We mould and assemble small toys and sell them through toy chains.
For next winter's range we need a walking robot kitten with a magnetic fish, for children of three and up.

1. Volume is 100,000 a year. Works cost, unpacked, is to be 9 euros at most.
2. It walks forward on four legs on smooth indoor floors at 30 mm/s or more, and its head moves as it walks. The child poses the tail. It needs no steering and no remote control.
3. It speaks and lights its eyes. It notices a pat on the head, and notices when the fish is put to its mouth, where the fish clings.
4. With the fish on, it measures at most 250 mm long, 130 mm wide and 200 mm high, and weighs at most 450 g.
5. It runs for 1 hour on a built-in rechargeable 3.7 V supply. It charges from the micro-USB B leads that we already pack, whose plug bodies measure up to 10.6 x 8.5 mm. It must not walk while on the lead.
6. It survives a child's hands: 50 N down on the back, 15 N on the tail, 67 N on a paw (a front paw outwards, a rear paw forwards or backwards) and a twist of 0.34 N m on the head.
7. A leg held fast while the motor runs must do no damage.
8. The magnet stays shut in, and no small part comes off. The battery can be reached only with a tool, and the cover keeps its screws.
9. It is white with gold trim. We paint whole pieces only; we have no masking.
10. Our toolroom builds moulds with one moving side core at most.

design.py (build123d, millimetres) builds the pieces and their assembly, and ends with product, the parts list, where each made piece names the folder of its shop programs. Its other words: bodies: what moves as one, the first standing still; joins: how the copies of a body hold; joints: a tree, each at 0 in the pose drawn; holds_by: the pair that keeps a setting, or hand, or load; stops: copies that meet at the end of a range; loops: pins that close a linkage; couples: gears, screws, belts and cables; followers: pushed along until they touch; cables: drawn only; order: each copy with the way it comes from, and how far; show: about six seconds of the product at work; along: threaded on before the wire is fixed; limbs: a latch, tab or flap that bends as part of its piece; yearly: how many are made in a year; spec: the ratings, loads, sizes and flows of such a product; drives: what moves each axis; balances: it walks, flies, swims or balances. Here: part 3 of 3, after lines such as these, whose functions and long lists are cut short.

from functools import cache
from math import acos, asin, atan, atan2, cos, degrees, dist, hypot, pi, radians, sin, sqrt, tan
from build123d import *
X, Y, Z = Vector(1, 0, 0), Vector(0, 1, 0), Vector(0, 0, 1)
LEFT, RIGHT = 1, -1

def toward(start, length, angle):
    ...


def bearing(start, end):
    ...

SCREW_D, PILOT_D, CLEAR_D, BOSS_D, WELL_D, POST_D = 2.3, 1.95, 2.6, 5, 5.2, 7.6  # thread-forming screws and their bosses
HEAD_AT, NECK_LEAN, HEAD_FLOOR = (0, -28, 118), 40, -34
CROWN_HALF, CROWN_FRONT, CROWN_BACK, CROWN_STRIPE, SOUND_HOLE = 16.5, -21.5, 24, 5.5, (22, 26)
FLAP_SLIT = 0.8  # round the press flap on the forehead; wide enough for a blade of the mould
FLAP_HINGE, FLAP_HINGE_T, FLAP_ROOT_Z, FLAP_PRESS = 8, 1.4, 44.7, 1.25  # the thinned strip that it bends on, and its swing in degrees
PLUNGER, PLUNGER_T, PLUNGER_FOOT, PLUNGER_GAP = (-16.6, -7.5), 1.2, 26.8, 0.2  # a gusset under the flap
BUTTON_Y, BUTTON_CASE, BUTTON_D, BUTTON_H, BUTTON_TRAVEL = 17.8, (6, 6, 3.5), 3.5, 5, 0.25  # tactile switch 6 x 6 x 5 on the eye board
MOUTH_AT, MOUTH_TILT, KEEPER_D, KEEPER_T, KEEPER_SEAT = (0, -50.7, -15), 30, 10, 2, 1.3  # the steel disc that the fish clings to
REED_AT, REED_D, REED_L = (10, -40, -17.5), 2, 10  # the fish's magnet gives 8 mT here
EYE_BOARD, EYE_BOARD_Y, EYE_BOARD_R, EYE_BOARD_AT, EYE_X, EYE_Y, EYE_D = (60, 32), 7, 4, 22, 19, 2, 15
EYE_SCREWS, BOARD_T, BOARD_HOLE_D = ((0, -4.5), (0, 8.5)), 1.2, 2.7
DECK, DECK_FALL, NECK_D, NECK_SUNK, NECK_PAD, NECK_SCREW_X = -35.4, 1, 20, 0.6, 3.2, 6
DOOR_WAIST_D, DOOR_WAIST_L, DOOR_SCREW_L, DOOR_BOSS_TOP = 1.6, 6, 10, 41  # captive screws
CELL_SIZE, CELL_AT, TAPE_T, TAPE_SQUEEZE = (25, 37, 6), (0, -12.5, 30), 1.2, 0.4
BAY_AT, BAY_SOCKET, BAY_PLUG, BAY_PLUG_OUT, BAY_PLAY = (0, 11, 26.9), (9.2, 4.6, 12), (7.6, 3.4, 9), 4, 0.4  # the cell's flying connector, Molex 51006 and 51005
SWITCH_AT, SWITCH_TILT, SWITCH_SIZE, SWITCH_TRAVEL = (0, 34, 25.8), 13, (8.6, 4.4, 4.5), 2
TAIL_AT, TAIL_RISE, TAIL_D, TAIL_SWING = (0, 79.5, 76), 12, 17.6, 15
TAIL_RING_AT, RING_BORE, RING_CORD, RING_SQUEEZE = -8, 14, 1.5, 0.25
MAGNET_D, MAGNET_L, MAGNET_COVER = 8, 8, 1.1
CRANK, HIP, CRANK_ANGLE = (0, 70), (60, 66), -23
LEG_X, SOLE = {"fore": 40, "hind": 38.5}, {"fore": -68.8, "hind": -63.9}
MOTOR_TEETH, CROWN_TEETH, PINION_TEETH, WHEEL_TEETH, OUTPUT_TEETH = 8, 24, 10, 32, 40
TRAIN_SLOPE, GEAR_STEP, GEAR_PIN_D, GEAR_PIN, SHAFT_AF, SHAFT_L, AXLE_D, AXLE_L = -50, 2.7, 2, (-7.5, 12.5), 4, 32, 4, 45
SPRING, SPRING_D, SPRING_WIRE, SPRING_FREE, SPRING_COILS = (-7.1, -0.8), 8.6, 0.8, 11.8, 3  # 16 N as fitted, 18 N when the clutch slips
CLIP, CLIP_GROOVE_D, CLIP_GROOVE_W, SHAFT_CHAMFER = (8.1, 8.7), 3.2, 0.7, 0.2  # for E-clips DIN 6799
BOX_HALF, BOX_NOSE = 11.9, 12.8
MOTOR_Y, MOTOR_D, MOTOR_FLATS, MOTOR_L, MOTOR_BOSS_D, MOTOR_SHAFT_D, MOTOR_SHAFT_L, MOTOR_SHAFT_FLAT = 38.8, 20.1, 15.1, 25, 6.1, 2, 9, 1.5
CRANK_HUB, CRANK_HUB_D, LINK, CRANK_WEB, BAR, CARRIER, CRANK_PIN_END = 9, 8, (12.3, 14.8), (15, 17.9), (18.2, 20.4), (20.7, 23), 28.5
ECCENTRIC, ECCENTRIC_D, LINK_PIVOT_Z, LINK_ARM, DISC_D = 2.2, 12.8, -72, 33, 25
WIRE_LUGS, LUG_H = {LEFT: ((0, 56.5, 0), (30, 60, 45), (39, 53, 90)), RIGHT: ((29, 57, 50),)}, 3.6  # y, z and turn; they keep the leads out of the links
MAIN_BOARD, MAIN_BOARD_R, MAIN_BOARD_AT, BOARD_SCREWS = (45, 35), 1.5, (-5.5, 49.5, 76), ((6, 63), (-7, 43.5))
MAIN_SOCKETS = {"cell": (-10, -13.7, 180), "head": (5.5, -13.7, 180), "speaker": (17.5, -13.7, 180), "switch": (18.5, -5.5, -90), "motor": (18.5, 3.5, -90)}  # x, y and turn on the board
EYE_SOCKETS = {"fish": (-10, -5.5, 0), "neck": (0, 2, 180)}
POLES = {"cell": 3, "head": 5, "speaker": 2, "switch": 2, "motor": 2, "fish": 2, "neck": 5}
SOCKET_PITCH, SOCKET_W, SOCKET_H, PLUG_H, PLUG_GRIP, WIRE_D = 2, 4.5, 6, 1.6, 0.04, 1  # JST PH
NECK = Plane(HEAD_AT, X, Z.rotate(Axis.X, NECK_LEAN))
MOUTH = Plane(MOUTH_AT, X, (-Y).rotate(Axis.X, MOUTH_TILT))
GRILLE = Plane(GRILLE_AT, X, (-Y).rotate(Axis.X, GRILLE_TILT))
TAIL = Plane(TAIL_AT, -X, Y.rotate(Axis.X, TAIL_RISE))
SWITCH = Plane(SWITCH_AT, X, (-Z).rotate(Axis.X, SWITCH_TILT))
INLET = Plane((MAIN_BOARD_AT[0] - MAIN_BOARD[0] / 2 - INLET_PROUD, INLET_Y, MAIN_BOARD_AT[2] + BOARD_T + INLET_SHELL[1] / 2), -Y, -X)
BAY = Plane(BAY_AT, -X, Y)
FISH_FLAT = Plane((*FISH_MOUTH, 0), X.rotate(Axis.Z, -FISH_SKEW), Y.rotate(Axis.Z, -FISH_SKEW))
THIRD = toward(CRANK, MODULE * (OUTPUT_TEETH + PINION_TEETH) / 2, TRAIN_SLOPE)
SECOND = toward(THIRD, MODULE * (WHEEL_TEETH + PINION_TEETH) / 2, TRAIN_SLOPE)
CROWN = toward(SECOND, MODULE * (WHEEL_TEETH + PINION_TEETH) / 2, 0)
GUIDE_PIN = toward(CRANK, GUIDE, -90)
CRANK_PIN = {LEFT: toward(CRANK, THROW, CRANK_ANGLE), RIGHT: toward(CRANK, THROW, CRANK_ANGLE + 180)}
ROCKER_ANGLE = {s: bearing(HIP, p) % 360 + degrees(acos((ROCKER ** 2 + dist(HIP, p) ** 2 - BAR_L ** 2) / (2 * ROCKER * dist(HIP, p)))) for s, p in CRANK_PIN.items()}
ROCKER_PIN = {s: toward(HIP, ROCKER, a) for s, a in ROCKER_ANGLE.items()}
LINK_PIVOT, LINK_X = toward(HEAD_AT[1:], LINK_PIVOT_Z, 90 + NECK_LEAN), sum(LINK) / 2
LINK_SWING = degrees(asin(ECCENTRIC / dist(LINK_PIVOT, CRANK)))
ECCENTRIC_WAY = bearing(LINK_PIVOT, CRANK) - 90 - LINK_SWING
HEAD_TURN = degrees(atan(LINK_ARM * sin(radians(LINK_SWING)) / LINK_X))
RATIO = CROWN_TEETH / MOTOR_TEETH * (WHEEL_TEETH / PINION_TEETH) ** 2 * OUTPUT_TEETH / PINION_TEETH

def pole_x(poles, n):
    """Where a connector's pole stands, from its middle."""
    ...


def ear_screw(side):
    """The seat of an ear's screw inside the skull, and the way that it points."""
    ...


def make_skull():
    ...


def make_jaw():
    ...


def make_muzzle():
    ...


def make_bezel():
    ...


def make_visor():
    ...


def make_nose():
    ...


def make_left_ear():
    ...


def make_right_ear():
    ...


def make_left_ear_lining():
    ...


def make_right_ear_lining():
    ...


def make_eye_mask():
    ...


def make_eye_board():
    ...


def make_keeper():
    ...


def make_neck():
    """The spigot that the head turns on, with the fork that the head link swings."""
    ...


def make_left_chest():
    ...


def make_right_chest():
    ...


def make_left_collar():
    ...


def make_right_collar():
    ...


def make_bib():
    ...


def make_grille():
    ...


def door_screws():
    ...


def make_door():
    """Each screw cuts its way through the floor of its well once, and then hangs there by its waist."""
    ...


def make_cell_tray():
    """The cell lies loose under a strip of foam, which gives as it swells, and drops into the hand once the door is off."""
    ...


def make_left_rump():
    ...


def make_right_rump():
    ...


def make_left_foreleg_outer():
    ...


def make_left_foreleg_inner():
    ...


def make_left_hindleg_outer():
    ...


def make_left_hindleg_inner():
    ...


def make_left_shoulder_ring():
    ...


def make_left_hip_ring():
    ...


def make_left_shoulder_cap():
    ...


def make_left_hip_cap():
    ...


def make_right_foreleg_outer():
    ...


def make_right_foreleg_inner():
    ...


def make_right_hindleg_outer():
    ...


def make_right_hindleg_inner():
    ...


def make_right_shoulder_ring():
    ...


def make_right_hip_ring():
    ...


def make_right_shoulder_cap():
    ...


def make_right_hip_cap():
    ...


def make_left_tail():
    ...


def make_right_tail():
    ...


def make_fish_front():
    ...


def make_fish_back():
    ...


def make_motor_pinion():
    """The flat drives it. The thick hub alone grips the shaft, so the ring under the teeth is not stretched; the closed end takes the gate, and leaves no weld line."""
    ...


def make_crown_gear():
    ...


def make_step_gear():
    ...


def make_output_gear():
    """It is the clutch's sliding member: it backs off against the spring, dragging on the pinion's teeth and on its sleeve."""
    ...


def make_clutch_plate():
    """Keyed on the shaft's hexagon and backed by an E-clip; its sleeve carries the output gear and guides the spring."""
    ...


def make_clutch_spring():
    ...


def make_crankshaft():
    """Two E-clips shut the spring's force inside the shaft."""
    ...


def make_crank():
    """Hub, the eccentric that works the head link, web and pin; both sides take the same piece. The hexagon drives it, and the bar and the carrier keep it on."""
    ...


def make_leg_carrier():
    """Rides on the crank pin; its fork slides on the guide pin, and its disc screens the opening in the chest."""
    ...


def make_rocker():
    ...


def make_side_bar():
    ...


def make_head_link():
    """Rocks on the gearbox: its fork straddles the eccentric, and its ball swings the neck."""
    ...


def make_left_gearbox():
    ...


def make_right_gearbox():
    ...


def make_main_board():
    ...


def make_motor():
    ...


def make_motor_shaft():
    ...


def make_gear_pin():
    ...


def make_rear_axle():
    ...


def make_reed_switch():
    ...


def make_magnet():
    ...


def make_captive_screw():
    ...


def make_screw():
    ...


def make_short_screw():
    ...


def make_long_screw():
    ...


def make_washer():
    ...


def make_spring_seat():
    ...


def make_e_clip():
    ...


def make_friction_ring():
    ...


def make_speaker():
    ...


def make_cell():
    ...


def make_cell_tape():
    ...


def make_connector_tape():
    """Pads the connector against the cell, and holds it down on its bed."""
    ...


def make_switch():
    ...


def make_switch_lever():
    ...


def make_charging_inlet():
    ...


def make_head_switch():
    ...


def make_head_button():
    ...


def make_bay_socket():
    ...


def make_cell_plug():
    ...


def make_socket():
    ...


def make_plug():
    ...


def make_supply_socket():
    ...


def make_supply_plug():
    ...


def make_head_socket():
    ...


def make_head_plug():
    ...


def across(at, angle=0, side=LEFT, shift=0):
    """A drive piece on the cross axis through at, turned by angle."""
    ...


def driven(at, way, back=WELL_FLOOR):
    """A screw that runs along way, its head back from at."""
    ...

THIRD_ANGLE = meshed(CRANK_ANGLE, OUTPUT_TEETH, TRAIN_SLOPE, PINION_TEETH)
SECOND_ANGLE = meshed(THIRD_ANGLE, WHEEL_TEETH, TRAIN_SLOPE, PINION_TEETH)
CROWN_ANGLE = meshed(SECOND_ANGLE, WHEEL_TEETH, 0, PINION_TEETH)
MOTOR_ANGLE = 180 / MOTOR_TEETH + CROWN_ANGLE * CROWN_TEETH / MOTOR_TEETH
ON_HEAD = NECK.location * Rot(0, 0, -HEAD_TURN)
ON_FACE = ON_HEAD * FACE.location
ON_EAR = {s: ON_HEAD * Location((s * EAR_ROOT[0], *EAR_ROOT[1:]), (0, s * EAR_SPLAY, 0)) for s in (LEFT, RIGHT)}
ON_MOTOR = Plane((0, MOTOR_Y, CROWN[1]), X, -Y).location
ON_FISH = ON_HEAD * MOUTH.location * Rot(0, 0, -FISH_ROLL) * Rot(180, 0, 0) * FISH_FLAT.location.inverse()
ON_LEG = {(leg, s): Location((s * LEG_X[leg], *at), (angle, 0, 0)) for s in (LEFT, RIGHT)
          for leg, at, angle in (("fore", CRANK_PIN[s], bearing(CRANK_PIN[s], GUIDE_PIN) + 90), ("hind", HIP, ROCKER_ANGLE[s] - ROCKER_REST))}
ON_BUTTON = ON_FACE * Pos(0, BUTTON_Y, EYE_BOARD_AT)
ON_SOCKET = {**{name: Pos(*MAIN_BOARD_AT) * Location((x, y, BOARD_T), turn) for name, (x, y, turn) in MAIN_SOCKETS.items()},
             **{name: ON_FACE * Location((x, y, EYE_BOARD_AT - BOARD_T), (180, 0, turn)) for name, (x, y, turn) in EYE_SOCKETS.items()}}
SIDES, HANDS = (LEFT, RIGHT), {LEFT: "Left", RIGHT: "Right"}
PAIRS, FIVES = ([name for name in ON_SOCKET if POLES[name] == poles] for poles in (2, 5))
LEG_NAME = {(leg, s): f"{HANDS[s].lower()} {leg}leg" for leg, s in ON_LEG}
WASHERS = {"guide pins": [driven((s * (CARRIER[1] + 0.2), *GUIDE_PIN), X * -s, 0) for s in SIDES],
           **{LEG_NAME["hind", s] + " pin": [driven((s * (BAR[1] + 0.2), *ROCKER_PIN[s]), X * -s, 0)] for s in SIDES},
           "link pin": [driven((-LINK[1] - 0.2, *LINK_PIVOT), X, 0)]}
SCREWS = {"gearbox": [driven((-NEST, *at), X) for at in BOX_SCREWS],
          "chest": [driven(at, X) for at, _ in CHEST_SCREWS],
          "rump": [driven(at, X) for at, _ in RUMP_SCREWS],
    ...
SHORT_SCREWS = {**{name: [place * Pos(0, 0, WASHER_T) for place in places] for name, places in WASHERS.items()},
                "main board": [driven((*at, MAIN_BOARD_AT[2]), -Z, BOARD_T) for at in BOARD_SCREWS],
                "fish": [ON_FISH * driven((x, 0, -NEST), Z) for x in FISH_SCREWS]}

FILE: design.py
LONG_SCREWS = {"ears": [ON_HEAD * driven(*ear_screw(s), 0) for s in SIDES],
               "eye board": [ON_FACE * driven((*at, EYE_BOARD_AT), Z, BOARD_T) for at in EYE_SCREWS]}
CAPTIVE_SCREWS = {"door": [driven(at, Z) for at in door_screws()]}

if __name__ == "__main__":
    screw, short_screw, long_screw, captive_screw, washer, e_clip = make_screw(), make_short_screw(), make_long_screw(), make_captive_screw(), make_washer(), make_e_clip()
    crank, carrier, rocker, bar, step_gear, gear_pin = make_crank(), make_leg_carrier(), make_rocker(), make_side_bar(), make_step_gear(), make_gear_pin()
    small_socket, small_plug, head_socket, head_plug = make_socket(), make_plug(), make_head_socket(), make_head_plug()
    assembly = Compound(children=[
        across((0, 0)) * make_left_gearbox(),  # Left gearbox-1
        across((0, 0)) * make_right_gearbox(),  # Right gearbox-1
        ON_MOTOR * make_motor(),  # Motor-1
        ON_MOTOR * Rot(0, 0, MOTOR_ANGLE) * make_motor_shaft(),  # Motor shaft-1
        ON_MOTOR * Rot(0, 0, MOTOR_ANGLE) * make_motor_pinion(),  # Motor pinion-1
        across(CROWN, CROWN_ANGLE) * make_crown_gear(),  # Crown gear-1
        across(SECOND, SECOND_ANGLE, shift=GEAR_STEP) * step_gear,  # Step gear-1
        across(THIRD, THIRD_ANGLE) * step_gear,  # Step gear-2
        *[across(at, shift=GEAR_PIN[0]) * gear_pin for at in (CROWN, SECOND, THIRD)],  # Gear pin
        across(CRANK, CRANK_ANGLE) * make_output_gear(),  # Output gear-1
        across(CRANK, CRANK_ANGLE) * make_clutch_plate(),  # Clutch plate-1
        across(CRANK, shift=SPRING[0]) * make_clutch_spring(),  # Clutch spring-1
        across(CRANK, shift=-CLIP[0]) * make_spring_seat(),  # Spring seat-1
        *[across(CRANK, shift=x) * e_clip for x in (CLIP[0], -CLIP[1])],  # E-clip
        across(CRANK, CRANK_ANGLE) * make_crankshaft(),  # Crankshaft-1
        *[across(CRANK, bearing(CRANK, CRANK_PIN[s]), s) * crank for s in SIDES],  # Crank
        *[across(CRANK_PIN[s], bearing(CRANK_PIN[s], ROCKER_PIN[s]), s) * bar for s in SIDES],  # Side bar
        *[across(CRANK_PIN[s], bearing(CRANK_PIN[s], GUIDE_PIN), s) * carrier for s in SIDES],  # Leg carrier
        *[across(HIP, ROCKER_ANGLE[s], s) * rocker for s in SIDES],  # Rocker
        across(HIP, shift=-AXLE_L / 2) * make_rear_axle(),  # Rear axle-1
        across(LINK_PIVOT, 90 + NECK_LEAN - LINK_SWING, RIGHT) * make_head_link(),  # Head link-1
        Pos(*MAIN_BOARD_AT) * make_main_board(),  # Main board-1
        *[ON_SOCKET[name] * small_socket for name in PAIRS],  # Socket
        *[ON_SOCKET[name] * small_plug for name in PAIRS],  # Plug
        *[place * head_socket for place in map(ON_SOCKET.get, FIVES)],  # Head socket
        *[place * head_plug for place in map(ON_SOCKET.get, FIVES)],  # Head plug
        ON_SOCKET["cell"] * make_supply_socket(),  # Supply socket-1
        ON_SOCKET["cell"] * make_supply_plug(),  # Supply plug-1
        INLET.location * make_charging_inlet(),  # Charging inlet-1
        Pos() * make_left_chest(),  # Left chest-1
        Pos() * make_right_chest(),  # Right chest-1
        Pos() * make_left_rump(),  # Left rump-1
        Pos() * make_right_rump(),  # Right rump-1
        Pos() * make_left_collar(),  # Left collar-1
        Pos() * make_right_collar(),  # Right collar-1
        Pos() * make_bib(),  # Bib-1
        GRILLE.location * make_grille(),  # Grille-1
        GRILLE.offset(-2.6).location * make_speaker(),  # Speaker-1
        Pos() * make_cell_tray(),  # Cell tray-1
        Pos(*CELL_AT) * make_cell(),  # Cell-1
        Pos(*CELL_AT) * Pos(0, CELL_SIZE[1] / 2, CELL_SIZE[2] - TAPE_SQUEEZE) * make_cell_tape(),  # Cell tape-1
        BAY.location * make_bay_socket(),  # Bay socket-1
        BAY.location * make_cell_plug(),  # Cell plug-1
        Pos(*BAY_AT) * Pos(0, -BAY_SOCKET[2] / 2, BAY_SOCKET[1] / 2) * make_connector_tape(),  # Connector tape-1
        Pos() * make_door(),  # Door-1
        SWITCH.location * make_switch(),  # Switch-1
        SWITCH.location * make_switch_lever(),  # Switch lever-1
        ON_HEAD * make_neck(),  # Neck-1
        ON_HEAD * make_jaw(),  # Jaw-1
        ON_HEAD * make_muzzle(),  # Muzzle-1
        ON_HEAD * make_skull(),  # Skull-1
        ON_HEAD * make_visor(),  # Visor-1
        ON_HEAD * make_bezel(),  # Bezel-1
        ON_HEAD * make_nose(),  # Nose-1
        ON_EAR[LEFT] * make_left_ear(),  # Left ear-1
        ON_EAR[RIGHT] * make_right_ear(),  # Right ear-1
        ON_EAR[LEFT] * make_left_ear_lining(),  # Left ear lining-1
        ON_EAR[RIGHT] * make_right_ear_lining(),  # Right ear lining-1
        ON_FACE * Pos(0, 0, EYE_BOARD_AT) * make_eye_mask(),  # Eye mask-1
        ON_FACE * Pos(0, 0, EYE_BOARD_AT - BOARD_T) * make_eye_board(),  # Eye board-1
        ON_BUTTON * make_head_switch(),  # Head switch-1
        ON_BUTTON * make_head_button(),  # Head button-1
        ON_HEAD * MOUTH.offset(-KEEPER_SEAT - KEEPER_T).location * make_keeper(),  # Keeper-1
        ON_HEAD * Location(REED_AT, (0, 90, 0)) * make_reed_switch(),  # Reed switch-1
        ON_FISH * make_fish_front(),  # Fish front-1
        ON_FISH * make_fish_back(),  # Fish back-1
        ON_FISH * FISH_FLAT.offset(-MAGNET_COVER - MAGNET_L).location * make_magnet(),  # Magnet-1
        Pos() * make_left_tail(),  # Left tail-1
        Pos() * make_right_tail(),  # Right tail-1
        TAIL.offset(TAIL_RING_AT).location * make_friction_ring(),  # Friction ring-1
        ON_LEG["fore", LEFT] * make_left_foreleg_outer(),  # Left foreleg outer-1
        ON_LEG["fore", LEFT] * make_left_foreleg_inner(),  # Left foreleg inner-1
        ON_LEG["fore", LEFT] * make_left_shoulder_ring(),  # Left shoulder ring-1
        ON_LEG["fore", LEFT] * make_left_shoulder_cap(),  # Left shoulder cap-1
        ON_LEG["fore", RIGHT] * make_right_foreleg_outer(),  # Right foreleg outer-1
        ON_LEG["fore", RIGHT] * make_right_foreleg_inner(),  # Right foreleg inner-1
        ON_LEG["fore", RIGHT] * make_right_shoulder_ring(),  # Right shoulder ring-1
        ON_LEG["fore", RIGHT] * make_right_shoulder_cap(),  # Right shoulder cap-1
        ON_LEG["hind", LEFT] * make_left_hindleg_outer(),  # Left hindleg outer-1
        ON_LEG["hind", LEFT] * make_left_hindleg_inner(),  # Left hindleg inner-1
        ON_LEG["hind", LEFT] * make_left_hip_ring(),  # Left hip ring-1
        ON_LEG["hind", LEFT] * make_left_hip_cap(),  # Left hip cap-1
        ON_LEG["hind", RIGHT] * make_right_hindleg_outer(),  # Right hindleg outer-1
        ON_LEG["hind", RIGHT] * make_right_hindleg_inner(),  # Right hindleg inner-1
        ON_LEG["hind", RIGHT] * make_right_hip_ring(),  # Right hip ring-1
        ON_LEG["hind", RIGHT] * make_right_hip_cap(),  # Right hip cap-1
        *[place * washer for places in WASHERS.values() for place in places],  # Washer
        *[place * screw for places in SCREWS.values() for place in places],  # Screw
        *[place * short_screw for places in SHORT_SCREWS.values() for place in places],  # Short screw
        *[place * long_screw for places in LONG_SCREWS.values() for place in places],  # Long screw
        *[place * captive_screw for place in CAPTIVE_SCREWS["door"]],  # Captive screw
    ])


# The product

def made(name, material, finish):
    return {"folder": name.lower().replace(" ", "_"), "material": material, "finish": finish}


def bought(name, finish, material, grams):
    return {"bought": name, "finish": finish, "material": material, "grams": grams}


def ones(*names):
    return [f"{name}-1" for name in names]


def numbered(name, *numbers):
    return [f"{name}-{n}" for n in numbers]


def fasteners(*uses):
    """The washers and screws of these uses, each with its place."""
    kinds = {"Washer": WASHERS, "Screw": SCREWS, "Short screw": SHORT_SCREWS, "Long screw": LONG_SCREWS, "Captive screw": CAPTIVE_SCREWS}
    return {f"{name}-{n}": place for name, kind in kinds.items() for n, (use, place) in enumerate([(use, p) for use in kind for p in kind[use]], 1) if use in uses}


def connector(part, name):
    if name in PAIRS:
        return f"{part}-{PAIRS.index(name) + 1}"
    return f"Head {part.lower()}-{FIVES.index(name) + 1}" if name in FIVES else f"Supply {part.lower()}-1"


def leg_pieces(leg, side):
    hub = "shoulder" if leg == "fore" else "hip"
    return ones(*(f"{HANDS[side]} {name}" for name in (f"{leg}leg inner", f"{leg}leg outer", f"{hub} ring", f"{hub} cap")))


def up(place):
    return Plane(place).z_dir


def put(names, way=None, travel=40):
    return {"put": [names] if isinstance(names, str) else names, **({} if way is None else {"from": way, "travel": travel})}


def fasten(*uses, travel=45):
    return [put(name, up(place), travel) for name, place in fasteners(*uses).items()]


def connect(part, names):
    return [put(connector(part, name), up(ON_SOCKET[name]), 12) for name in names]


def group(name, first, *steps):
    return {"group": name, "steps": [put(first), *steps]}


def hinge(name, on, at, axis=X, **more):
    return {"name": name, "type": "hinge", "on": on, "moves": name, "at": at if isinstance(at, Vector) else (0, *at), "axis": axis, **more}


def slot(first, second, x, at, start, end):
    return {"type": "slot", "between": [first, second], "at": (x, *at), "axis": X, "along": Vector(0, end[0] - start[0], end[1] - start[1]).normalized()}


def lead(colour, start, *points):
    """A wire from a terminal through points to a terminal. Terminals are (body, place, way out); points are (body, place)."""
    stops = [start, *points]
    ways = [start[2], *(((b[1] - a[1]).normalized() + (c[1] - b[1]).normalized()).normalized() for a, b, c in zip(stops, stops[1:], stops[2:])), -stops[-1][2]]
    return {"d": WIRE_D, "finish": f"{colour} plastic", "through": [[stop[0], stop[1], way] for stop, way in zip(stops, ways)]}


def pole(name, n):
    place = ON_SOCKET[name] * Pos(pole_x(POLES[name], n), 0, SOCKET_H + PLUG_H)
    return "head" if name in EYE_SOCKETS else "frame", place.position, up(place)


def terminal(body_name, place, at, way):
    return body_name, (place * Pos(*at)).position, up(place * Plane(at, z_dir=way).location)


def leads(name, colours, terminals, own, shared=()):
    """One wire to each pole of a plug on the main board: it leaves its terminal by its own points, then all run side by side up the flank and over the board's edge."""
    place, wires = ON_SOCKET[name], []
    for n, (colour, end, points) in enumerate(zip(colours, terminals, own), 1):
        x = pole_x(POLES[name], n)
        over = [(place * Pos(x, 4 * (1 + cos(a)), SOCKET_H + PLUG_H + 4 * sin(a))).position for a in map(radians, (0, 45, 90, 135))]
        wires.append(lead(colour, end, *[("frame", p) for p in [*map(Vector, points), *[Vector(p) + Plane(place).x_dir * x for p in shared], *over]], pole(name, n)))
    return wires


def bay_pole(n, end):
    """Pole n of the cell's flying connector, on the cell's side (1) or the kitten's (-1)."""
    return terminal("frame", BAY.location, (pole_x(POLES["cell"], n), 0, BAY_PLUG_OUT if end > 0 else -BAY_SOCKET[2]), Z * end)


def in_lug(side, number, wire):
    """The way of a wire through a lug of the gearbox, counted from its floor."""
    y, z, turn = WIRE_LUGS[side][number]
    return [(side * (BOX_HALF + 1.1 * wire - 0.5), *toward((y, z), reach, turn)) for reach in (-4, -1.5, 1.5, 4)]


def in_head(*points):
    return [("head", (ON_HEAD * Pos(*p)).position) for p in points]


WHITE, GOLD, BLACK, NATURAL = "#f4f4f6 plastic", "#b39448 paint", "black plastic", "#e9e6da plastic"
MOULDED = {
    ("ABS", WHITE): ["Skull", "Jaw", "Muzzle", "Grille", "Door", "Cell tray", "Fish front", "Fish back"]
    + [f"{hand} {name}" for hand in HANDS.values() for name in ("chest", "ear", "tail", "foreleg outer", "foreleg inner", "hindleg outer", "hindleg inner", "shoulder cap", "hip cap")],
    ("ABS", GOLD): ["Bezel"] + [f"{hand} {name}" for hand in HANDS.values() for name in ("rump", "collar", "ear lining", "shoulder ring", "hip ring")],
    ("ABS", BLACK): ["Nose", "Bib", "Eye mask"],
    ("ABS", NATURAL): ["Left gearbox", "Right gearbox"],
    ("PC", "#140c58 plastic"): ["Visor"],
    ("acetal (POM)", NATURAL): ["Motor pinion", "Crown gear", "Step gear", "Output gear", "Clutch plate", "Crank", "Side bar", "Leg carrier", "Rocker", "Head link", "Neck"],
}
MOTOR_NAME, SWITCH_NAME = "brushed DC motor 130, 3.7 V, 13000 rpm, 1.9 A at stall, with a flat on its shaft and suppression capacitors", "slide switch SPDT 8.6 x 4.4, 12 V, 0.1 A"
BUTTON_NAME, CELL_COLOURS = "tactile switch 6 x 6 x 5, 1.6 N, 12 V, 0.05 A", ("red", "white", "black")  # plus, thermistor, minus
ECCENTRIC_AT = toward(CRANK, ECCENTRIC, ECCENTRIC_WAY)
BALL_AT = Vector(-LINK_X, *toward(LINK_PIVOT, LINK_ARM, 90 + NECK_LEAN - LINK_SWING))

BALL_RUN = Plane(ON_HEAD).x_dir * LINK_X * (1 / cos(radians(HEAD_TURN)) - 1) + NECK.z_dir * LINK_ARM * (1 - cos(radians(LINK_SWING)))  # the ball's way in the neck's fork, to mid-swing
FISH = ones("Fish front", "Fish back", "Magnet")
NECK_UP, HEAD_BACK, FACE_OUT, MOUTH_OUT = NECK.z_dir, Plane(ON_HEAD).y_dir, up(ON_FACE), up(ON_HEAD * MOUTH.location)

product = {
    "name": "Robot kitten with a magnetic fish",
    "yearly": 100000,
    "pieces": {
        **{name: made(name, *kind) for kind, names in MOULDED.items() for name in names},
        "Crankshaft": made("Crankshaft", "free-cutting steel 11SMnPb30", "nickel"),
        "Clutch spring": made("Clutch spring", "spring steel", "steel"),
        "Keeper": made("Keeper", "steel DC01", "zinc steel"),
        "Main board": made("Main board", "FR4", "green plastic"),
        "Eye board": made("Eye board", "FR4", "green plastic"),
        "Motor": bought(MOTOR_NAME, "zinc steel", "steel", 16.6),
        "Motor shaft": bought(MOTOR_NAME, "steel", "steel", 0.3),
        "Gear pin": {"bought": "ISO2338 2x20"},
        "Rear axle": {"bought": "ISO2338 4x45"},
        "Screw": {"bought": "TAPPING 2.3x8"},
        "Short screw": {"bought": "TAPPING 2.3x6"},
        "Long screw": {"bought": "TAPPING 2.3x12"},
        "Captive screw": {**bought("captive pan-head screw for plastics 2.3 x 10, with a waist of 1.6 x 6", "zinc steel", "steel", 0.38),
                          "threads": [{"male": True, "d": SCREW_D, "pitch": -0.9, "from": (0, 0, -DOOR_WAIST_L), "to": (0, 0, -DOOR_SCREW_L)}]},
        "Washer": bought("large washer DIN 9021 M2.5, 8 x 0.8", "zinc steel", "mild steel", 0.28),
        "Spring seat": {"bought": "ISO7089 M5"},
        "E-clip": {"bought": "DIN6799 3.2"},
        "Friction ring": {"bought": "ORING 14x1.5", "finish": "black rubber", "material": "rubber NBR"},
        "Magnet": {"bought": "MAGNET 8x8"},
        "Speaker": bought("loudspeaker 28 x 5, 8 ohm, 0.5 W", "zinc steel", "steel", 5.5),
        "Cell": bought("lithium pouch cell 602535, 3.7 V, 0.5 Ah, high-rate type for 2 A, with protection circuit, 10 k thermistor and three leads", "aluminium", "aluminium", 10.5),
        "Cell tape": bought("foam tape 20 x 30 x 1.2, sticky on one side", "white plastic", "foam", 0.1),
        "Connector tape": bought("foam tape 9 x 12 x 1.2, sticky on one side", "white plastic", "foam", 0.02),
        "Switch": bought(SWITCH_NAME, "zinc steel", "steel", 0.4),
        "Switch lever": bought(SWITCH_NAME, BLACK, "PA6", 0.02),
        "Charging inlet": bought("micro-USB B receptacle, 5 V, 1 A", "nickel", "steel", 0.3),
        "Reed switch": bought("reed switch 2 x 10, normally open, 10 to 15 AT, 0.5 A", "clear", "glass", 0.1),
        "Head switch": bought(BUTTON_NAME, BLACK, "PA6", 0.22),
        "Head button": bought(BUTTON_NAME, BLACK, "PA6", 0.03),
        "Bay socket": bought("wire-to-wire socket Molex 51006-0300, 3 poles, 2 A", "white plastic", "PA6", 0.4),
        "Cell plug": bought("wire-to-wire plug Molex 51005-0300, 3 poles, 2 A", "white plastic", "PA6", 0.25),
        "Supply socket": bought("JST PH socket B3B-PH-K, 3 poles, 2 A", "white plastic", "PA6", 0.18),
        "Supply plug": bought("JST PH plug PHR-3, 3 poles, 2 A", "white plastic", "PA6", 0.15),
        "Socket": bought("JST PH socket B2B-PH-K, 2 poles, 2 A", "white plastic", "PA6", 0.12),
        "Plug": bought("JST PH plug PHR-2, 2 poles, 2 A", "white plastic", "PA6", 0.1),
        "Head socket": bought("JST PH socket B5B-PH-K, 5 poles, 2 A", "white plastic", "PA6", 0.3),
        "Head plug": bought("JST PH plug PHR-5, 5 poles, 2 A", "white plastic", "PA6", 0.25),
    },
    "bodies": {
        "frame": ["Left gearbox-1"],
        "rotor": ones("Motor shaft", "Motor pinion"),
        "crown gear": ["Crown gear-1"],
        "second gear": ["Step gear-1"],
        "third gear": ["Step gear-2"],
        "crank": ones("Crankshaft", "Output gear", "Clutch plate", "Clutch spring", "Spring seat") + numbered("E-clip", 1, 2) + numbered("Crank", 1, 2),  # at the peak torque the output gear backs off and slips on the plate
        "left bar": ["Side bar-1"],
        "right bar": ["Side bar-2"],
        **{name: [f"{'Leg carrier' if leg == 'fore' else 'Rocker'}-{SIDES.index(s) + 1}", *leg_pieces(leg, s), *fasteners(name, name + " hub", name + " pin")] for (leg, s), name in LEG_NAME.items()},
        "head link": ["Head link-1"],
        "head": ones("Neck", "Jaw", "Muzzle", "Skull", "Visor", "Bezel", "Nose", "Left ear", "Right ear", "Left ear lining", "Right ear lining", "Eye mask", "Eye board", "Head switch", "Keeper", "Reed switch")
        + [connector(part, name) for part in ("Socket", "Plug") for name in EYE_SOCKETS] + [*FISH, *fasteners("head", "neck", "ears", "eye board", "fish")],  # a hand takes the fish off
        "tail": [*ones("Left tail", "Right tail"), *fasteners("tail")],
        "switch": ["Switch lever-1"],
        "button": ["Head button-1"],
    },
    "joins": [
        ["Motor pinion-1", "Motor shaft-1", "press"], ["Crank-1", "Crankshaft-1", "press"], ["Crank-2", "Crankshaft-1", "press"],
        *[[f"{a}-1", f"{b}-1", "glue"] for a, b in (
            ("Visor", "Skull"), ("Bezel", "Visor"), ("Muzzle", "Jaw"), ("Nose", "Muzzle"), ("Left ear lining", "Left ear"), ("Right ear lining", "Right ear"), ("Keeper", "Jaw"), ("Reed switch", "Jaw"),
            ("Left collar", "Left chest"), ("Right collar", "Right chest"), ("Bib", "Left chest"), ("Speaker", "Grille"), ("Cell tape", "Cell tray"), ("Connector tape", "Bay socket"))],
        *[join for key in ON_LEG for _, outer, trim, cap in [leg_pieces(*key)] for join in ([trim, outer, "glue"], [cap, outer, "glue"])],
        *[[connector("Socket", name), board, "solder"] for board, names in (("Main board-1", MAIN_SOCKETS), ("Eye board-1", EYE_SOCKETS)) for name in names],
        ["Charging inlet-1", "Main board-1", "solder"], ["Head switch-1", "Eye board-1", "solder"],
        *[[connector("Plug", name), connector("Socket", name), "press"] for name in ON_SOCKET], ["Cell plug-1", "Bay socket-1", "press"],  # each plug has its maker's friction lock
        ["Magnet-1", "Keeper-1", "magnet"],  # both are shut in, and pull with 1.5 N through the walls of fish and jaw
    ],
    "joints": [
        hinge("crank", "frame", CRANK), hinge("third gear", "frame", THIRD), hinge("second gear", "frame", SECOND), hinge("crown gear", "frame", CROWN),
        hinge("rotor", "frame", ON_MOTOR.position, -Y),
        *[hinge(LEG_NAME["fore", s], "crank", CRANK_PIN[s]) for s in SIDES],
        *[hinge(f"{HANDS[s].lower()} bar", "crank", CRANK_PIN[s]) for s in SIDES],
        *[hinge(LEG_NAME["hind", s], "frame", HIP) for s in SIDES],
        hinge("head link", "frame", LINK_PIVOT),
        hinge("head", "frame", NECK.from_local_coords((0, 0, DECK)), NECK_UP),
        hinge("tail", "frame", TAIL.origin, TAIL.z_dir, range=[-TAIL_SWING, TAIL_SWING], holds_by=["Friction ring-1", "Left tail-1"]),  # set by hand
        {"name": "switch", "type": "slide", "on": "frame", "moves": "switch", "at": SWITCH.origin, "axis": X, "range": [0, SWITCH_TRAVEL], "holds_by": ["Switch-1", "Switch lever-1"]},  # the switch's own detent
        {"name": "button", "type": "slide", "on": "head", "moves": "button", "at": ON_BUTTON.position, "axis": -FACE_OUT, "range": [0, BUTTON_TRAVEL], "holds_by": ["Head switch-1", "Head button-1"]},  # its own dome brings it back
    ],
    "limbs": [{"name": "flap", "of": "Skull-1", "box": [(-CROWN_HALF + FLAP_SLIT / 2, CROWN_FRONT + FLAP_SLIT / 2, PLUNGER_FOOT - 1), (CROWN_HALF - FLAP_SLIT / 2, 0, 47)],
               "at": (ON_HEAD * Pos(0, 0, FLAP_ROOT_Z)).position, "axis": Plane(ON_HEAD).x_dir, "range": [0, FLAP_PRESS]}],
    "followers": [{"joint": "button", "between": ["Head button-1", "flap"], "toward": -1}],
    "stops": [{"joint": "tail", "at": s * TAIL_SWING, "between": ones(f"{HANDS[s]} tail", f"{HANDS[s]} rump")} for s in SIDES],
    "loops": [
        *[slot(LEG_NAME["fore", s], "frame", s * sum(CARRIER) / 2, GUIDE_PIN, CRANK_PIN[s], GUIDE_PIN) for s in SIDES],
        *[{"between": [f"{HANDS[s].lower()} bar", LEG_NAME["hind", s]], "at": (s * sum(BAR) / 2, *ROCKER_PIN[s]), "axis": X} for s in SIDES],
        slot("head link", "crank", -LINK_X, ECCENTRIC_AT, LINK_PIVOT, ECCENTRIC_AT),
        {"type": "slot", "between": ["head", "head link"], "at": BALL_AT, "axis": NECK_UP, "along": BALL_RUN.normalized()},  # the ball's way in the fork is slightly curved
    ],
    "couples": [
        {"follows": "third gear", "drive": "crank", "ratio": -OUTPUT_TEETH / PINION_TEETH, "between": ["Step gear-2", "Output gear-1"]},
        {"follows": "second gear", "drive": "third gear", "ratio": -WHEEL_TEETH / PINION_TEETH, "between": ["Step gear-1", "Step gear-2"]},
        {"follows": "crown gear", "drive": "second gear", "ratio": -WHEEL_TEETH / PINION_TEETH, "between": ["Crown gear-1", "Step gear-1"]},
        {"follows": "rotor", "drive": "crown gear", "ratio": CROWN_TEETH / MOTOR_TEETH, "between": ["Motor pinion-1", "Crown gear-1"]},
    ],
    # The motor gives 0.0007 N m at 10400 rpm and the four greased meshes pass 65%; walking takes 0.02 N m, and the stall behind cell, fuse and bridge is 0.22 N m.
    # The clutch slips at the peak, with the gear's drag on pinion and sleeve counted: 0.14 N m at a friction of 0.2, 0.09 at 0.1, and 0.17 at 0.25.
    "drives": [{"joint": "crank", "by": ["Motor-1", "Motor shaft-1"], "rated": round(0.0007 * RATIO * 0.65, 3), "peak": 0.14, "speed": round(10400 * 6 / RATIO)}],
    "balances": True,
    # Rails: VBAT, 3.0 to 4.2 V and 2 A at most, from the cell through a resettable fuse of 0.75 A and a MOSFET that the slide switch opens and shuts;
    # +3V3, 0.1 A, from its regulator; VBUS, 5 V and 0.25 A, from the inlet on the main board to the charger.
    # Charger: MCP73833, which reads the cell's thermistor by the third wire, charges only from 3 to 44 C and for 6 hours at most, and puts out the red lamp when the cell is full.
    # VBUS holds the MOSFET open, so nothing walks on the cable and no load keeps the charge from ending.
    # Motor: bridge of four MOSFETs on VBAT, "motor" pair. Loudspeaker: PAM8302A on VBAT, "speaker" pair. Slide switch, which cuts all drives: "switch" pair.
    # The controller lets the motor stop before it reverses the bridge, and runs it only for the length of a routine.
    # Eye lamps: MOSFET on the eye board. Head switch and reed switch: inputs of the controller. All three by the five wires through the neck, each from pole n to pole n.
    "cables": [
        *[lead(colour, terminal("frame", Pos(*CELL_AT), (x, CELL_SIZE[1], CELL_SIZE[2] / 2), Y), *[("frame", Vector(x, *toward((24.5, 29.75), 3.25, a))) for a in (45, 0, -45, -90)], ("frame", Vector(x, 22.5, 26.5)), bay_pole(n, 1))
          for n, colour in enumerate(CELL_COLOURS, 1) for x in [-pole_x(POLES["cell"], n)]],
        *leads("cell", CELL_COLOURS, [bay_pole(n, -1) for n in (1, 2, 3)],  # its bow in front of the tray lets the connector be lifted out of the bay
               [[*[(2 - 2 * n, y, z) for y, z in ((-7, 27.2), (-12.5, 28.4), (-17, 32), (-18, 37), (-14.5, 40.2))], (-2 - 1.6 * n, -6 - n, 40.3), (-10.2 - n, 1.5 - n, 40.5),
                 (-13 - 0.9 * n, 9.5 - n, 42.6 + n / 2), (-12.6 - 1.1 * n, 16, 48.5), (-12.6 - 1.1 * n, 21.5, 51), *in_lug(RIGHT, 0, n + 1), (-12.8 - 1.3 * n, 32.8, 66)] for n in (0, 1, 2)], [(-15, 29.5, 75)]),
        *leads("switch", ("yellow", "yellow"), [terminal("frame", SWITCH.location, (x, y, -SWITCH_SIZE[2] - 2.3), (1, 4 * y, 0)) for x, y in ((0.3, -0.2), (2.3, 0))],
               [[(4.5, 35.6, 33), (11.4, 36.6, 33.4), (13.8, 36.5, 37), (13.8, 37.7, 43), *in_lug(LEFT, 2, 2)], [(6.5, 33.4, 32.7), (10.8, 35.5, 34), (12.5, 36.3, 38), (12.6, 37.6, 43), *in_lug(LEFT, 2, 1)]], [(13.8, 37.2, 62), (15, 36.8, 69), (19.4, 41.5, 75)]),
        *leads("speaker", ("white", "blue"), [terminal("frame", GRILLE.offset(-2.6).location, (x, -9, -3.7), -Z) for x in (1.5, -1.5)],
               [[(3 + 2.5 * n, -18 - n, 45), (12.2 + 1.2 * n, -11 - n, 54.5), *in_lug(LEFT, 0, n + 1), (12.5 + 1.1 * n, 13, 56.8), (12.5 + 1.1 * n, 22.5, 55.6), *in_lug(LEFT, 1, n + 1)] for n in (1, 0)], [(13.6, 34, 69), (13.6, 30, 76.5)]),
        *leads("motor", ("red", "black"), [terminal("frame", ON_MOTOR, (x, 0, -MOTOR_L - 3), -Z) for x in (-6.6, 6.6)],
               [[(-5.4, 69.8, 52.5), (-2, 71.4, 52.8), (9, 72, 55)], [(7.6, 69.3, 52.7), (10.2, 70.4, 53.9)]], [(13.8, 70, 59), (14, 69.4, 68), (17.6, 65.5, 73), (21, 56.5, 78.5)]),
        *[lead(colour, pole("head", n), *[("frame", Vector(-(n - 3) * spread, y, z)) for spread, y, z in ((1.7, 30.5, 91), (1.2, 20, 88.5), (1.1, 4, 87))],
               *in_head(*[(-(n - 3) * spread, y, z) for spread, y, z in ((1.1, 1, -32), (1.2, 6, -16), (1.6, 3, -2))]), pole("neck", n))
          for n, colour in enumerate(("red", "black", "blue", "green", "yellow"), 1)],
        *[lead("white", terminal("head", ON_HEAD * Pos(*REED_AT), (s * REED_L / 2, 0, 0), X * s),  # long enough to be plugged in with the jaw lying open beside the skull
               *in_head((REED_AT[0] + s * 11, -33, -19), (s * 5 + 2, -20, -23), *[(s - 10, y, z) for y, z in ((-2, -26), (18, -24), (27, -13), (19, -3), (2, -4))]), pole("fish", n)) for n, s in ((1, -1), (2, 1))],
    ],
    # Each lead comes soldered to its part and ends in a plug, which is seated only once that part is in.
    "order": [
        group("motor", ones("Motor", "Motor shaft"), put("Motor pinion-1", -Y, 10)),
        group("main board", "Main board-1", put("Charging inlet-1", Z, 12), *connect("Socket", MAIN_SOCKETS)),
        group("crankshaft", "Crankshaft-1", put("E-clip-1", -Y, 10), *[put(name, -X) for name in ones("Clutch plate", "Output gear", "Clutch spring", "Spring seat")], put("E-clip-2", -Y, 10)),
        put("Left gearbox-1"),
        put(numbered("Gear pin", 1, 2, 3), -X),
        *[put(name, -X) for name in ("Step gear-1", "Crown gear-1", "Step gear-2", "@crankshaft", "@motor", "Right gearbox-1")],
        *fasten("gearbox"),
        put("Rear axle-1", X, 60), put("Head link-1", -X), *fasten("link pin"),
        *[put(f"{name}-{n}", X * s) for name in ("Crank", "Rocker", "Side bar", "Leg carrier") for n, s in enumerate(SIDES, 1)],
        *fasten("guide pins", "left hindleg pin", "right hindleg pin"),
        put("@main board", Z), *fasten("main board"), *connect("Plug", ["motor"]),
        *[group(f"{hand} ear", f"{hand} ear-1", {"put": [f"{hand} ear lining-1"], "path": [HEAD_BACK * 2, up(LONG_SCREWS["ears"][n]) * 40]}) for n, hand in enumerate(HANDS.values())],
        group("eye board", "Eye board-1", put(ones("Head switch", "Head button"), FACE_OUT, 12), *connect("Socket", EYE_SOCKETS)),
        group("eyes", "Visor-1", put("Eye mask-1", -FACE_OUT), put("@eye board", -FACE_OUT), *fasten("eye board")),
        group("jaw", "Jaw-1", put("Keeper-1", -MOUTH_OUT, 20), put("Reed switch-1", NECK_UP, 50), put("Muzzle-1", NECK_UP), put("Neck-1", -NECK_UP), *fasten("neck")),
        group("head", "Skull-1", *[put(f"@{hand} ear", -up(place)) for hand, place in zip(HANDS.values(), LONG_SCREWS["ears"])], *fasten("ears"), put("@eyes", -NECK_UP, 60),
              *connect("Plug", EYE_SOCKETS),  # the neck lead's other plug is still free, and drops through jaw and neck as the head is closed
              put("@jaw", -NECK_UP, 80), *fasten("head", travel=70), put("Bezel-1", FACE_OUT, 50), put("Nose-1", -HEAD_BACK, 20)),
        group("grille", "Grille-1", put("Speaker-1", -GRILLE.z_dir, 20)),
        # The right chest is the nest: the work lies in it, the neck drops into its half bearing with the fork over the link's ball, and the left chest closes it
        put("Right chest-1", -X, 90), put(ones("Switch", "Switch lever"), X), put("Cell tray-1", X, 60), put("@grille", X), put("@head", X, 100),
        put("Left chest-1", X, 90), *fasten("chest"), *connect("Plug", ["cell", "head", "speaker", "switch"]),
        group("tail", "Left tail-1", put("Right tail-1", -X), *fasten("tail"), put("Friction ring-1", -TAIL.z_dir, 10)),
        put("Right rump-1", -X, 90), put("@tail", X), put("Left rump-1", X, 90), *fasten("rump"),
        put("Left collar-1", X, 60), put("Right collar-1", -X, 60), put("Bib-1", (-Y).rotate(Axis.X, 55), 30),
        *[step for (leg, s), name in LEG_NAME.items() for inner, outer, trim, cap in [leg_pieces(leg, s)] for step in (
            group(name, inner, put(outer, X * s), *fasten(name)), put(f"@{name}", X * s), *fasten(name + " hub"), put(trim, X * s), put(cap, X * s))],
        group("cell connector", "Bay socket-1", put("Cell plug-1", Y, 10), put("Connector tape-1", Z, 10)),
        put("Cell tape-1", -Z), put("Cell-1", -Z), put("@cell connector", -Z), put("Door-1", -Z), *fasten("door"),
        group("fish", "Fish back-1", put("Magnet-1", up(ON_FISH)), put("Fish front-1", up(ON_FISH)), *fasten("fish")),
        put("@fish", MOUTH_OUT),
    ],
    "show": [
        {"move": {"tail": TAIL_SWING}, "seconds": 0.4}, {"move": {"tail": -TAIL_SWING}, "seconds": 0.5}, {"move": {"tail": 0}, "seconds": 0.3},
        {"move": {"switch": SWITCH_TRAVEL}, "seconds": 0.3}, {"move": {"flap": FLAP_PRESS}, "seconds": 0.2}, {"move": {"flap": 0}, "seconds": 0.2}, {"light": True, "seconds": 0.4},
        {"move": {"crank": -1080}, "seconds": 2.4, "steady": True},
        {"move": {"crank": -900}, "seconds": 0.5}, {"move": {"crank": -1080}, "seconds": 0.5}, {"move": {"crank": -720}, "seconds": 0.9},
    ],
    "spec": {"size": [None, 110, 175], "grams": 400, "volts": 3.7, "run_hours": 1,
             # A child's hand on the tail and on the back, and the toy standard's pull on a paw and twist on the head
             "loads": [{"joint": "tail", "newtons": 15}, {"on": "Left foreleg outer-1", "newtons": 67, "way": X, "at": (LEG_X["fore"], -15, 5)},
                       {"on": "Left hindleg outer-1", "newtons": 67, "way": Y, "at": (LEG_X["hind"], 65, 5)}, {"on": "Left rump-1", "newtons": 50, "way": -Z, "at": (3, 38, 105)},
                       {"joint": "head", "newton_metres": 0.34}]},
}
